Small offices and data rooms fit heavy UPS units into four-post 19-inch racks of differing depth. They need an adjustable rail kit, a left and a right rail, that makes a fixed seat for one unit. One fitter sets the length once, with a cross-head screwdriver as the only tool. The rails then stay put for years in a dry, indoor rack. A rail must not come apart in the fitter's hands, and the vents in the unit's sides must still breathe.

The posts follow EIA-310: 9.5 mm square holes in columns 465.1 mm apart, 450 mm clear between posts, M6 screws. The unit is 2U or 3U high and up to 444 mm wide. Its own ears screw to the front posts. Take its weight as spread evenly along its support.

The maker is a sheet-metal shop. Its press brake folds a bend line over the whole length in one stroke. Its slimmest punch needs a square channel at least 8.5 mm wide inside, and cannot enter a deep one.

| Item | Target or limit |
|---|---|
| Volume | 3,000 kits a year |
| Depth between posts, one kit | 600 to 800 mm |
| Unit mass on the pair | 120 kg |
| Sideways push on one bare rail | 250 N, no lasting bend |
| Support under each side of the unit | at least 340 mm long, 30 mm wide |
| Rack height taken with a 2U unit | at most 3U |
| Hand force to change the length | at most 50 N |
| Mass of the pair, without loose screws | at most 3.5 kg |
| Works cost | at most €35 a kit |

# The design

**What the rack and the unit leave me**

The hole columns are 465.1 mm apart. If each column lies 10 mm outward of the face beside the unit, 445.1 mm is clear between the rails. A 444 mm unit then has 0.55 mm on each side, so no screw head, nut or lip may stand on the inner faces. Everything that guides or fastens goes outward, behind the posts.

The unit's 120 kg puts 120 × 9.81 / 2 = 589 N on each rail. The worst case is the longest setting, where the parts of the rail overlap least.

**Reaching every rack with one kit**

1. **Two nested plates per rail.** Fixed rails would need a separate length for each rack depth. Two plates bolted through long slots would cover 600 to 800 mm, but the head or nut of a through bolt would stand in the 0.55 mm gap, and the fitter would have to tighten it. Ball slides cost money for a motion that happens once. So a rear member slides in folded lips on the front member, and the posts fix the length without a clamp.

2. **Length.** The rail is 533 mm closed over its ears. A stroke of 371 mm takes it to 904 mm and leaves 520 − 394 = 126 mm of overlap.

3. **Joint forces.** I take the ears as hinges and the load at the ledge's middle, 214 mm back. The rear ear carries 589 × 214 / 904 = 139 N. It acts 384 mm behind the front member's end, and the bearing points are 115 mm apart. The nose presses down with 139 × 384 / 115 = 464 N, and the top lip takes 464 + 139 = 603 N.

**Seating the unit**

4. **A ledge folded from the web.** It is 378 × 38 mm. A separate angle would add a long weld. With the load at mid-width, 20 mm from the web's middle, and the window's 40 mm left out, the root stress is 589 × 20 / (338 × 2² / 6) = 52 MPa.

5. **Seat height.** The seat is level with the foot of a standard panel, so the unit's ears meet the threads in the rail. The 2 mm ledge therefore hangs 1.6 mm below the U line. Raising it would lift the unit's ears off the threads by as much.

6. **2 mm steel.** The ledge stands off the web, so the load also twists the rail. I estimate about 300 MPa at full length, still to be tested. S235 would yield, and S355 would leave a margin of only 355 / 300 = 1.18, where about 1.5 is usual under a standing load. All the sheet is therefore S460MC, which takes the 1.6 mm bends and gives 460 / 300 = 1.53; it costs more, and its folds need a trial for springback. A 1.5 mm sheet would raise the stress by at least a third, to 400 MPa. A 3 mm sheet would bring the pair to about 4.8 kg.

7. **Slots.** Each is 27 × 12 mm, 27 in the front web and 33 in the rear one. They let air reach the vents. Both webs use a 38 mm pitch, so the 11 mm bridges of one never close the slots of the other. The 120 slots also save about 0.55 kg, without which the pair would pass 3.5 kg.

**Holding the slide straight, and keeping it together**

8. **Open hems in lips.** Both long edges of the rear member are folded outward to a hem 8 mm wide. The channels are 8.5 mm wide inside, which gives 0.5 mm of sideways play and just admits the punch. Play in height is also 0.5 mm in all. The hems alone carry the bending under the unit's weight: 139 × 384 = 53,400 N·mm, over 70 mm between hems and 27 mm² in the smaller one, is 28 MPa.

9. **Three lips.** The top lip runs from 23 mm behind the front ear's face to the member's end. Below, the ledge takes most of the edge, so the lower hem rests in a rear lip 115 mm long and a middle lip 36 mm long. The rear lip is 11 mm high, too deep for the punch as a square channel, so it is round.

10. **The middle lip is its own piece.** A tongue left on the ledge would cross the ledge's bend line and be folded with it. The lip sits in a window instead, placed by a 24 × 4 mm tenon, and is welded from below.

11. **Stop tab.** A 5 mm finger near the rear member's nose turns outward. It passes about 1.6 mm over the 6.8 mm middle lip and meets the rear lip after 371 mm. It is bent after nesting, because bent earlier it could not pass the rear lip.

12. **Lead-in.** Beyond about 810 mm the nose has left the middle lip. The play lets it hang 0.5 × 106 / 115 = 0.46 mm low on the way back, so the lower hem's first 6 mm are cut back on a slant.

13. **Transit screw.** An M3×4 screw holds the rail closed in its box. It has four pitches of thread in the front web and ends flush with the face beside the unit.

14. **Bridge strip.** Between ledge and rear lip the web has no lower flange. Left so, I estimate that one bare rail would yield under a sideways push of about 125 N at 904 mm in S355, and of 125 × 460 / 355 = 162 N in S460MC. An 80 × 30 mm strip of the same 2 mm sheet is therefore welded under both, clear of the hem's path. To size it, I let the rail's lower edge take the whole 250 N, at the ledge's middle. The rear ear carries 250 × 214 / 904 = 59 N, 500 mm behind the gap, so the strip sees 59 × 500 / (2 × 30² / 6) = 98 MPa. The weakest place I find is then the rear member's lower hem where it leaves the lip. With the web up to the first slots it has a section modulus of about 80 mm³, which gives 59 × 384 / 80 = 283 MPa, against a yield of 460 MPa. A push at the front member's end is worse: 250 × 520 / 904 × 384 / 80 = 690 MPa. The strip hangs 3.6 mm below the U line.

**Threads the fitter need not reach behind**

15. **Weld nuts.** M6 has only two pitches in 2 mm of sheet. Round weld nuts, 10 × 5 mm, sit on the inner face of each ear, so each screw draws its nut onto the sheet. Clinch nuts want more edge than the 5.95 mm at the end holes. There are six nuts in a front ear and three in a rear ear.

**Making 3,000 kits a year**

Dies for four members, at perhaps €50,000 written off over two years, would add over €8 to a €35 kit. Laser and press brake need none.

- **Front members:** laser cut, folded, M3 thread drilled and tapped in a jig, middle lip, nuts and the strip under ledge and rear lip welded, then zinc plated. One flat serves both hands, folded opposite ways. A flange that ends short of the sheet's edge ends at a 2 mm relief. The ear holes stay 3.1 mm clear of the bend.
- **Rear members:** laser cut, folded, ear holes drilled, nuts welded, zinc plated. The holes come 1.1 mm from the bend, so they are drilled after folding. The hems stop 8 mm short of the nuts to admit a cranked electrode.
- **Middle lips:** laser cut, folded, tumbled. One shape fits both hands.
- **Bridge strips:** laser cut, tumbled. One shape fits both hands.
- **Bought:** 18 bare weld nuts, plated with their members, and two transit screws. Loose M6 screws and cage nuts are packed with the kit.

**Assembly**

1. Weld the middle lip into each front member, the strip under its ledge and rear lip, and the nuts to all ears.
2. Plate the four members.
3. Feed each rear member in from behind, nose first, with its tab upright.
4. Bend the tab outward; try the slide and the stop.
5. Close the rail and fit the transit screw.
6. Pack the pair with the loose screws.

**Check against the brief**

- **Volume, 3,000 kits:** not shown. No dedicated dies are needed, but the hours for 12,000 members a year must be set against the shop's.
- **Depth, 600 to 800 mm:** met, 533 to 904 mm.
- **Rack and unit fit:** met, with threads on the EIA-310 pattern and 445.1 mm between webs when the screws are centred. Each can shift (9.5 − 6) / 2 = 1.75 mm in its square hole, against a gap of 0.55 mm. The fitter must therefore press each rail outward while tightening its screws.
- **Load, 120 kg:** to be tested; I estimate 300 MPa at full length, against a yield of 460 MPa, a margin of 1.53. That is only 2% above the usual 1.5, so the stress must first be worked out in full.
- **Sideways push, 250 N:** not shown, and to be tested on one bare rail at 904 mm. With the bridge strip I work out 283 MPa at the weakest place for a push at the ledge's middle, but 690 MPa for one at the front member's end, against a yield of 460 MPa. The lower hem needs more section, unless a fuller sum shows that the upper one takes enough of the push; without the strip the rail would yield at about 162 N. The test also has to prove the strip's welds.
- **Support, 340 × 30 mm:** met, 378 × 38 mm, with at least 35 mm of flat width.
- **Rack height, 3U:** met; the rail is 92.1 mm high. A full-height chassis cannot stand directly below.
- **Hand force, 50 N:** to be tested.
- **Staying together, side vents:** the tab stops the slide and the slots leave a way for air; the tab's strength and the airflow are to be tested.
- **Cross-head screwdriver only:** not met yet; the M3 transit screw takes a No. 1 driver, and standard cross-head M6 screws a No. 3. A tie through the slots, undone by hand, should replace the transit screw.
- **Years in a dry rack:** the screwed ears keep the length; the zinc's thickness has yet to be specified.
- **Mass, 3.5 kg:** met, about 3.2 kg.
- **Cost, €35:** not costed; every step and bought part has to be priced before release. The plain slide, the shared flats and the absence of dies serve it.
- **Play:** if the ears gave no stiffness, the joint could drop about 1 mm at full length. That is the price of a slide that moves by hand.

The rail is not released until it has passed its load and push tests.

design.py (build123d, millimetres) builds the pieces and their assembly, and ends with product, the parts list, where each made piece names the folder of its shop programs. Its other words: bodies: what moves as one, the first standing still; joins: how the copies of a body hold; joints: a tree, each at 0 in the pose drawn; after: joints that move first; stops: copies that meet at the end of a range; order: each copy with the way it comes from, and how far; show: about six seconds of the product at work; stands: false if it is held, hung or bolted down; mounted: what a wall, door or bench holds; set: formed after fitting; comes_out: pulls right out; carries: the load of its use; yearly: how many are made in a year; spec: the ratings, loads, sizes and flows of such a product.

FILE: design.py
"""Adjustable UPS rail kit: a left and a right telescoping shelf rail for a four-post 19-inch rack."""
from math import pi

from build123d import *


# In a rail, x runs back from the face of the front ear, y outward from the face beside the equipment,
# and z up from the underside of the ledge. The members are drawn left-handed and mirrored.
LEFT, RIGHT = 1, -1

# Sheet
STEEL = "structural steel S460"  # the cold-forming grade S460MC, which takes these radii
T = 2
BEND_R, HEM_R = 0.8 * T, T
KNEE, HEM_KNEE = BEND_R + T, HEM_R + T  # outside radii
RELIEF_W = T

# Rail
CLOSED_L, OPEN_L = 533, 904
STROKE = OPEN_L - CLOSED_L
HEIGHT = 82
PLAY = 0.5  # of the hems in the lips, sideways and upward

# Ears: EIA-310 19-inch rack posts, M6. Racked, hole columns 465.1 apart leave 445.1 between the webs, for units of 444
U, U_EDGE, U_GAP = 44.45, 6.35, 0.8
EAR_Z = T  # the ledge's seat is level with the foot of a 2U panel, so that a unit's ears meet the nuts; the ledge hangs below
EAR_W, EAR_H, EAR_R = 18.5, 2 * U - U_GAP, 3
FRONT_HOLES = [EAR_Z - U_GAP / 2 + n * U + z for n in range(2) for z in (U_EDGE, U / 2, U - U_EDGE)]
REAR_HOLES = FRONT_HOLES[::2]
HOLE_Y, HOLE_D = 10, 6.6
EAR_ROOT, ROOT_R = 6, 2  # the length of web that is as high as the front ear, and its fillet

# Slots, alike in both members
SLOT_L, SLOT_W = 27, 12
COLUMNS, COLUMN_PITCH = 11, 38
ROWS, ROW_PITCH = 3, 22
FRONT_SLOT_X, REAR_SLOT_X = 71, 79
FRONT_COLUMNS = [i for i in range(COLUMNS) if i not in (5, 6)]  # none above the window

# Rear member
NOSE_X = 23
REAR_Z0 = T + PLAY / 2
REAR_Z1 = HEIGHT - REAR_Z0
TOP_HEM_H, LOW_HEM_H = 8, 10
LEAD_IN, LEAD_TURN = 6, 135  # the lower hem's nose is cut back round its curl, and so rides into the lips

# Stop tab: a finger of the lower hem, bent outward once at the works after nesting. It passes over the middle lip
TAB_X, TAB_W, TAB_RISE, TAB_LEG = NOSE_X + LEAD_IN, 5, 1, 2.5
TAB_END = TAB_X + TAB_W
TAB_UPRIGHT = TAB_RISE + pi / 2 * (BEND_R + T / 2) + TAB_LEG  # its length before it is bent
HEM_X = TAB_END + RELIEF_W

# Front member
FRONT_L = 520
HEM_END = FRONT_L - RELIEF_W
CHANNEL = 2 * HEM_KNEE + PLAY  # inside the lips; the brake's punch enters none narrower
TOP_LIP_X, LIP_H = 23, 6.8
REAR_LIP_X, REAR_LIP_H = TAB_END + STROKE, 11  # higher than the middle lip, so that the stop tab meets it at full length
REAR_LIP_R = CHANNEL / 2  # round: no brake punch enters a square channel this deep
REAR_LIP_KNEE = REAR_LIP_R + T
LEDGE_X, LEDGE_W, LEDGE_R = 25, 38, 3
LEDGE_END = REAR_LIP_X - RELIEF_W
WINDOW_X, WINDOW_L, WINDOW_H = 261, 40, 22
WINDOW_MID = WINDOW_X + WINDOW_L / 2
WINDOW_IN = BEND_R + T / 2  # the window runs through the bend, this far into the ledge

# Middle lip. The brake folds all that crosses the ledge's bend line, a tongue too, so the lip is a piece of its own:
# a tenon places it in the ledge, and it is TIG-fused from below on a flat copper backing that keeps it flush
MID_LIP_L = WINDOW_L - 2 * RELIEF_W
MID_LIP_FOOT = WINDOW_IN + T + CHANNEL - BEND_R
TENON_L, TENON_W, TENON_PLAY = 24, 4, 0.2

# Bridge strip, welded under the ledge and the rear lip: it stiffens the rail's lower edge sideways across the gap between them
STRIP_L, STRIP_W, STRIP_OUT = 80, 30, 10  # STRIP_OUT is how far it reaches outward, under the rear lip
STRIP_MID = LEDGE_END + RELIEF_W / 2

# Transit screw, ISO 7045 M3x4: it keeps the rail closed in the box, and is taken out before use
SCREW_X, SCREW_Z = 42, HEIGHT / 2
SCREW_D, SCREW_L, SCREW_PITCH, SCREW_HOLE = 3, 4, 0.5, 4
HEAD_D, HEAD_H, HEAD_R = 5.6, 2.4, 1.3
CROSS_L, CROSS_W, CROSS_DEPTH = 3, 0.7, 1.5

# Round weld nut M6, with its ring projection welded down. The loose screws and cage nuts of the kit are left out
NUT_THREAD, NUT_PITCH, NUT_D, NUT_H, NUT_CHAMFER = 6, 1, 10, 5, 0.6

GAP, STAGGER = 195, 135


def flange(plane, start, heading, *folds):
    """Section of bends (angle, inside radius, leg) in a row; start and heading are those of the sheet's middle line."""
    with BuildSketch(plane) as section:
        with BuildLine(mode=Mode.PRIVATE) as middle:
            for angle, radius, leg in folds:
                bend = JernArc(start, heading, radius + T / 2, angle)
                start, heading = bend @ 1 + (bend % 1) * leg, bend % 1
                if leg:
                    Line(bend @ 1, start)
        trace(middle.edges(), line_width=T)
    return section.sketch


def slot_centres(first_x, columns):
    return [(first_x + i * COLUMN_PITCH, HEIGHT / 2 + (j - (ROWS - 1) / 2) * ROW_PITCH) for i in columns for j in range(ROWS)]


def handed(part, hand):
    return part if hand == LEFT else mirror(part, Plane.XZ)


def make_front_member(hand):
    top, ear_top = HEIGHT - KNEE, EAR_Z + EAR_H
    with BuildPart() as member:
        # Web, with its slots, the thread of the transit screw and the bend reliefs
        with BuildSketch(Plane.XZ) as web:
            Polygon((KNEE, EAR_Z), (LEDGE_X - RELIEF_W, EAR_Z), (LEDGE_X - RELIEF_W, KNEE), (LEDGE_END, KNEE),
                    (LEDGE_END, REAR_LIP_KNEE), (FRONT_L, REAR_LIP_KNEE), (FRONT_L, top), (TOP_LIP_X - RELIEF_W, top),
                    (TOP_LIP_X - RELIEF_W, HEIGHT - T), (EAR_ROOT, HEIGHT - T), (EAR_ROOT, ear_top), (KNEE, ear_top), align=None)
            fillet(web.vertices().sort_by_distance((EAR_ROOT, HEIGHT - T))[0], ROOT_R)
            with Locations(*slot_centres(FRONT_SLOT_X, FRONT_COLUMNS)):
                SlotOverall(SLOT_L, SLOT_W, mode=Mode.SUBTRACT)
            with Locations((SCREW_X, SCREW_Z)):
                Circle(SCREW_D / 2, mode=Mode.SUBTRACT)
            with Locations((TOP_LIP_X - RELIEF_W / 2, top), (LEDGE_X - RELIEF_W / 2, KNEE), (LEDGE_END + RELIEF_W / 2, REAR_LIP_KNEE)):
                Circle(RELIEF_W / 2, mode=Mode.SUBTRACT)
        extrude(amount=-T)
        # Ear
        extrude(flange(Plane.XY.offset(EAR_Z), (KNEE, T / 2), (-1, 0), (-90, BEND_R, EAR_W - KNEE)), EAR_H, dir=(0, 0, 1))
        fillet(member.edges().filter_by(Axis.X).group_by(Axis.Y)[-1], EAR_R)
        with Locations(*[Plane.YZ * Pos(HOLE_Y, z) for z in FRONT_HOLES]):
            Hole(HOLE_D / 2, T)
        # Top lip, a square channel, and rear lip
        top_lip = flange(Plane.YZ.offset(TOP_LIP_X), (T / 2, top), (0, 1), (-90, BEND_R, CHANNEL - 2 * BEND_R), (-90, BEND_R, LIP_H - KNEE))
        extrude(top_lip, FRONT_L - TOP_LIP_X, dir=(1, 0, 0))
        rear_lip = flange(Plane.YZ.offset(REAR_LIP_X), (T / 2, REAR_LIP_KNEE), (0, -1), (180, REAR_LIP_R, REAR_LIP_H - REAR_LIP_KNEE))
        extrude(rear_lip, FRONT_L - REAR_LIP_X, dir=(1, 0, 0))
        # Ledge
        ledge = flange(Plane.YZ.offset(LEDGE_X), (T / 2, KNEE), (0, -1), (-90, BEND_R, LEDGE_W - BEND_R))
        extrude(ledge, LEDGE_END - LEDGE_X, dir=(1, 0, 0))
        fillet(member.edges().filter_by(Axis.Z).group_by(Axis.Y)[0], LEDGE_R)
        # Window, and the notch for the middle lip's tenon
        with BuildPart(mode=Mode.SUBTRACT) as window:
            with Locations((WINDOW_X, -WINDOW_IN)):
                Box(WINDOW_L, WINDOW_IN + T, WINDOW_H, align=Align.MIN)
            fillet(window.edges().filter_by(Axis.Z).group_by(Axis.Y)[0], RELIEF_W / 2)
            with Locations((WINDOW_MID, -WINDOW_IN)):
                Box(TENON_L + TENON_PLAY, TENON_W + TENON_PLAY, T, align=(Align.CENTER, Align.MAX, Align.MIN))
        fillet(member.edges().filter_by(Axis.Y).filter_by_position(Axis.Z, WINDOW_H, WINDOW_H + 1), RELIEF_W / 2)
    return handed(member.part, hand)


def make_middle_lip():
    with BuildPart() as lip:
        Box(MID_LIP_L, MID_LIP_FOOT, T, align=(Align.CENTER, Align.MIN, Align.MIN))
        Box(TENON_L, TENON_W, T, align=(Align.CENTER, Align.MAX, Align.MIN))
        extrude(flange(Plane.YZ, (MID_LIP_FOOT, T / 2), (1, 0), (90, BEND_R, LIP_H - KNEE)), MID_LIP_L / 2, both=True)
    return lip.part


def make_bridge_strip():
    with BuildPart() as strip:
        Box(STRIP_L, STRIP_W, T, align=(Align.CENTER, Align.CENTER, Align.MAX))
    return strip.part


def make_rear_member(hand, tab_upright=False):
    middle, ear_x, bottom, top = 1.5 * T, CLOSED_L - KNEE, REAR_Z0 + HEM_KNEE, REAR_Z1 - HEM_KNEE
    curl_y, leg_y = T + HEM_KNEE, T / 2 + 2 * HEM_KNEE
    with BuildPart() as member:
        # Web; its higher rear end meets the ends of the lips when the rail is closed
        with BuildSketch(Plane.XZ.offset(-T)):
            Polygon((NOSE_X, bottom), (FRONT_L, bottom), (FRONT_L, EAR_Z), (ear_x, EAR_Z), (ear_x, HEIGHT),
                    (FRONT_L, HEIGHT), (FRONT_L, top), (NOSE_X, top), align=None)
            with Locations(*slot_centres(REAR_SLOT_X, range(COLUMNS))):
                SlotOverall(SLOT_L, SLOT_W, mode=Mode.SUBTRACT)
            with Locations((SCREW_X, SCREW_Z)):
                Circle(SCREW_HOLE / 2, mode=Mode.SUBTRACT)
            with Locations((HEM_END + RELIEF_W / 2, bottom), (HEM_END + RELIEF_W / 2, top)):
                Circle(RELIEF_W / 2, mode=Mode.SUBTRACT)
        extrude(amount=-T)
        # Ear
        extrude(flange(Plane.XY.offset(EAR_Z), (ear_x, middle), (1, 0), (90, BEND_R, EAR_W - T - KNEE)), HEIGHT - EAR_Z, dir=(0, 0, 1))
        fillet(member.edges().filter_by(Axis.X).group_by(Axis.Y)[-1], EAR_R)
        with Locations(*[Plane.YZ.offset(CLOSED_L) * Pos(HOLE_Y, z) for z in REAR_HOLES]):
            Hole(HOLE_D / 2, T)
        # Hems
        top_hem = flange(Plane.YZ.offset(NOSE_X), (middle, top), (0, 1), (-180, HEM_R, TOP_HEM_H - HEM_KNEE))
        extrude(top_hem, HEM_END - NOSE_X, dir=(1, 0, 0))
        low_hem = flange(Plane.YZ.offset(HEM_X), (middle, bottom), (0, -1), (180, HEM_R, LOW_HEM_H - HEM_KNEE))
        extrude(low_hem, HEM_END - HEM_X, dir=(1, 0, 0))
        # The lower hem's curl runs on under the tab, and ends in the lead-in
        extrude(flange(Plane.YZ.offset(TAB_X), (middle, bottom), (0, -1), (180, HEM_R, 0)), HEM_X - TAB_X, dir=(1, 0, 0))
        with BuildPart():
            extrude(flange(Plane.YZ.offset(NOSE_X), (middle, bottom), (0, -1), (180, HEM_R, 0)), LEAD_IN, dir=(1, 0, 0))
            with BuildSketch(Plane.YZ.offset(TAB_X)) as kept, Locations((curl_y, bottom)):
                Rectangle(4 * HEM_KNEE, 2 * HEM_KNEE, align=(Align.CENTER, Align.MAX))
            twist = Solid.extrude_linear_with_rotation(kept.sketch.face(), (TAB_X, curl_y, bottom), (-LEAD_IN, 0, 0), LEAD_TURN)
            add(twist, mode=Mode.INTERSECT)
        # Stop tab
        with Locations((TAB_X, leg_y - T / 2, bottom)):
            Box(TAB_W, T, TAB_UPRIGHT if tab_upright else TAB_RISE, align=Align.MIN)
        if not tab_upright:
            extrude(flange(Plane.YZ.offset(TAB_X), (leg_y, bottom + TAB_RISE), (0, 1), (-90, BEND_R, TAB_LEG)), TAB_W, dir=(1, 0, 0))
    return handed(member.part, hand)


def make_weld_nut():
    with BuildPart() as nut:
        with BuildSketch():
            Circle(NUT_D / 2)
        extrude(amount=NUT_H)
        chamfer(nut.edges().filter_by(GeomType.CIRCLE), NUT_CHAMFER)
        Hole(NUT_THREAD / 2)
    return nut.part


def make_transit_screw():
    with BuildPart() as screw:
        with BuildSketch():
            Circle(HEAD_D / 2)
        extrude(amount=HEAD_H)
        fillet(screw.edges().sort_by(Axis.Z)[-1], HEAD_R)
        with BuildSketch():
            Circle(SCREW_D / 2)
        extrude(amount=-SCREW_L)
        with BuildSketch(Plane.XY.offset(HEAD_H)):
            Rectangle(CROSS_L, CROSS_W)
            Rectangle(CROSS_W, CROSS_L)
        extrude(amount=-CROSS_DEPTH, mode=Mode.SUBTRACT)
    return screw.part


def at(hand, x=0, y=0, z=0):
    """A point of the left or the right rail, in the frame of the kit."""
    return [x + (STAGGER if hand == RIGHT else 0), hand * (GAP / 2 + y), z + T]  # the bridge strips lie on the floor, under the ledges


if __name__ == "__main__":
    lip, strip, nut, screw = make_middle_lip(), make_bridge_strip(), make_weld_nut(), make_transit_screw()
    assembly = Compound(children=[
        Location(at(LEFT)) * make_front_member(LEFT),  # Left front member-1
        Location(at(RIGHT)) * make_front_member(RIGHT),  # Right front member-1
        Location(at(LEFT)) * make_rear_member(LEFT),  # Left rear member-1
        Location(at(RIGHT)) * make_rear_member(RIGHT),  # Right rear member-1
        *[Location(at(hand, WINDOW_MID, -WINDOW_IN), (0, 0, 90 - 90 * hand)) * lip for hand in (LEFT, RIGHT)],  # Middle lip
        *[Location(at(hand, STRIP_MID, STRIP_OUT - STRIP_W / 2)) * strip for hand in (LEFT, RIGHT)],  # Bridge strip
        *[Location(at(hand, T, HOLE_Y, z), (0, 90, 0)) * nut for hand in (LEFT, RIGHT) for z in FRONT_HOLES],  # Weld nut
        *[Location(at(hand, CLOSED_L - T, HOLE_Y, z), (0, -90, 0)) * nut for hand in (LEFT, RIGHT) for z in REAR_HOLES],  # Weld nut
        *[Location(at(hand, SCREW_X, 2 * T, SCREW_Z), (-90 * hand, 0, 0)) * screw for hand in (LEFT, RIGHT)],  # Transit screw
    ])

# Setting the depth: the transit screw comes out, and the rail slides by hand to any length up to the stop.
# Nothing clamps the length: the rack's posts fix it.
SCREW_OUT = 360 * (SCREW_L + 1) / SCREW_PITCH
RATED_KG, SIDE_LOAD = 120, 250
SIDES = {"Left": LEFT, "Right": RIGHT}
FRONT = {side: f"{side} front member-1" for side in SIDES}
REAR = {side: f"{side} rear member-1" for side in SIDES}
MID_LIP = {"Left": "Middle lip-1", "Right": "Middle lip-2"}
STRIP = {"Left": "Bridge strip-1", "Right": "Bridge strip-2"}
LOCK = {"Left": "Transit screw-1", "Right": "Transit screw-2"}
NUTS = (f"Weld nut-{n}" for n in range(1, 19))
NUTS_IN = {member[side]: [next(NUTS) for _ in holes] for member, holes in ((FRONT, FRONT_HOLES), (REAR, REAR_HOLES)) for side in SIDES}


def both(joint, value, seconds):
    return {"move": {f"{side} {joint}": value for side in SIDES}, "seconds": seconds}


product = {
    "name": "Adjustable UPS rack rail kit",
    "yearly": 3000,
    "pieces": {
        **{f"{side} front member": {"folder": f"{side.lower()}_front_member", "material": STEEL, "finish": "zinc steel"} for side in SIDES},
        **{f"{side} rear member": {"folder": f"{side.lower()}_rear_member", "material": STEEL, "finish": "zinc steel", "set": True}
           for side in SIDES},
        "Middle lip": {"folder": "middle_lip", "material": STEEL, "finish": "zinc steel"},
        "Bridge strip": {"folder": "bridge_strip", "material": STEEL, "finish": "zinc steel"},
        # Bought bare, and plated with its member
        "Weld nut": {"bought": "round projection weld nut M6, 10 x 5", "material": "cold-heading steel C10C", "finish": "zinc steel", "grams": 2,
                     "threads": [{"male": False, "d": NUT_THREAD, "pitch": NUT_PITCH, "from": [0, 0, 0], "to": [0, 0, NUT_H]}]},
        "Transit screw": {"bought": "ISO7045 M3x4"}},
    "bodies": {"frame": list(FRONT.values()),
               **{f"{side} slider": [REAR[side], *NUTS_IN[REAR[side]]] for side in SIDES},
               **{f"{side} lock": [LOCK[side]] for side in SIDES}},
    # The nuts are projection-welded with a cranked electrode; the mounting screws draw them onto the ears
    "joins": [*[[MID_LIP[side], FRONT[side], "weld"] for side in SIDES],
              *[[STRIP[side], FRONT[side], "weld"] for side in SIDES],
              *[[copy, member, "weld"] for member, copies in NUTS_IN.items() for copy in copies]],
    "joints": [joint for side, hand in SIDES.items() for joint in (
        {"name": f"{side} screw", "type": "screw", "on": "frame", "moves": f"{side} lock", "at": at(hand, SCREW_X, 0, SCREW_Z),
         "axis": [0, hand, 0], "pitch": SCREW_PITCH, "range": [0, SCREW_OUT], "comes_out": True},
        {"name": f"{side} depth", "type": "slide", "on": "frame", "moves": f"{side} slider", "at": at(hand, NOSE_X, T, HEIGHT / 2),
         "axis": [1, 0, 0], "range": [0, STROKE], "after": {f"{side} screw": SCREW_OUT}})],
    "stops": [{"joint": f"{side} depth", "at": end, "between": [REAR[side], FRONT[side]]} for side in SIDES for end in (0, STROKE)],
    # The members are plated after welding; a stop tab is bent once its slider is home
    "order": [step for side, hand in SIDES.items() for step in (
        {"put": [FRONT[side]], "from": [0, 0, 1], "travel": 100},
        {"put": [MID_LIP[side]], "from": [0, hand, 0], "travel": 20},
        {"put": [STRIP[side]], "from": [0, 0, -1], "travel": 20},
        {"put": NUTS_IN[FRONT[side]], "from": [1, 0, 0], "travel": 10},
        {"group": f"{side} slider", "steps": [{"put": [REAR[side]]}, {"put": NUTS_IN[REAR[side]], "from": [-1, 0, 0], "travel": 5}]},
        {"put": [f"@{side} slider"], "from": [1, 0, 0], "travel": FRONT_L},
        {"put": [LOCK[side]], "from": [0, hand, 0], "travel": 15})],
    "show": [both("screw", SCREW_OUT, 1.5), both("depth", STROKE, 2.5), both("depth", 0, 2)],
    "carries": [{"on": list(FRONT.values()), "newtons": round(9.81 * RATED_KG)}],
    "stands": False,
    # The rack's posts hold all four members, by their ears
    "mounted": list(NUTS_IN),
    "spec": {"size": [None, None, T + EAR_Z + EAR_H], "grams": 3200, "rated_kg": RATED_KG,
             "loads": [{"on": FRONT[side], "newtons": SIDE_LOAD, "way": [0, hand, 0], "at": at(hand, (LEDGE_X + LEDGE_END) / 2, 0, KNEE)}
                       for side, hand in SIDES.items()],
             "mates": [[member, "rack 19 rail"] for member in NUTS_IN]},
}
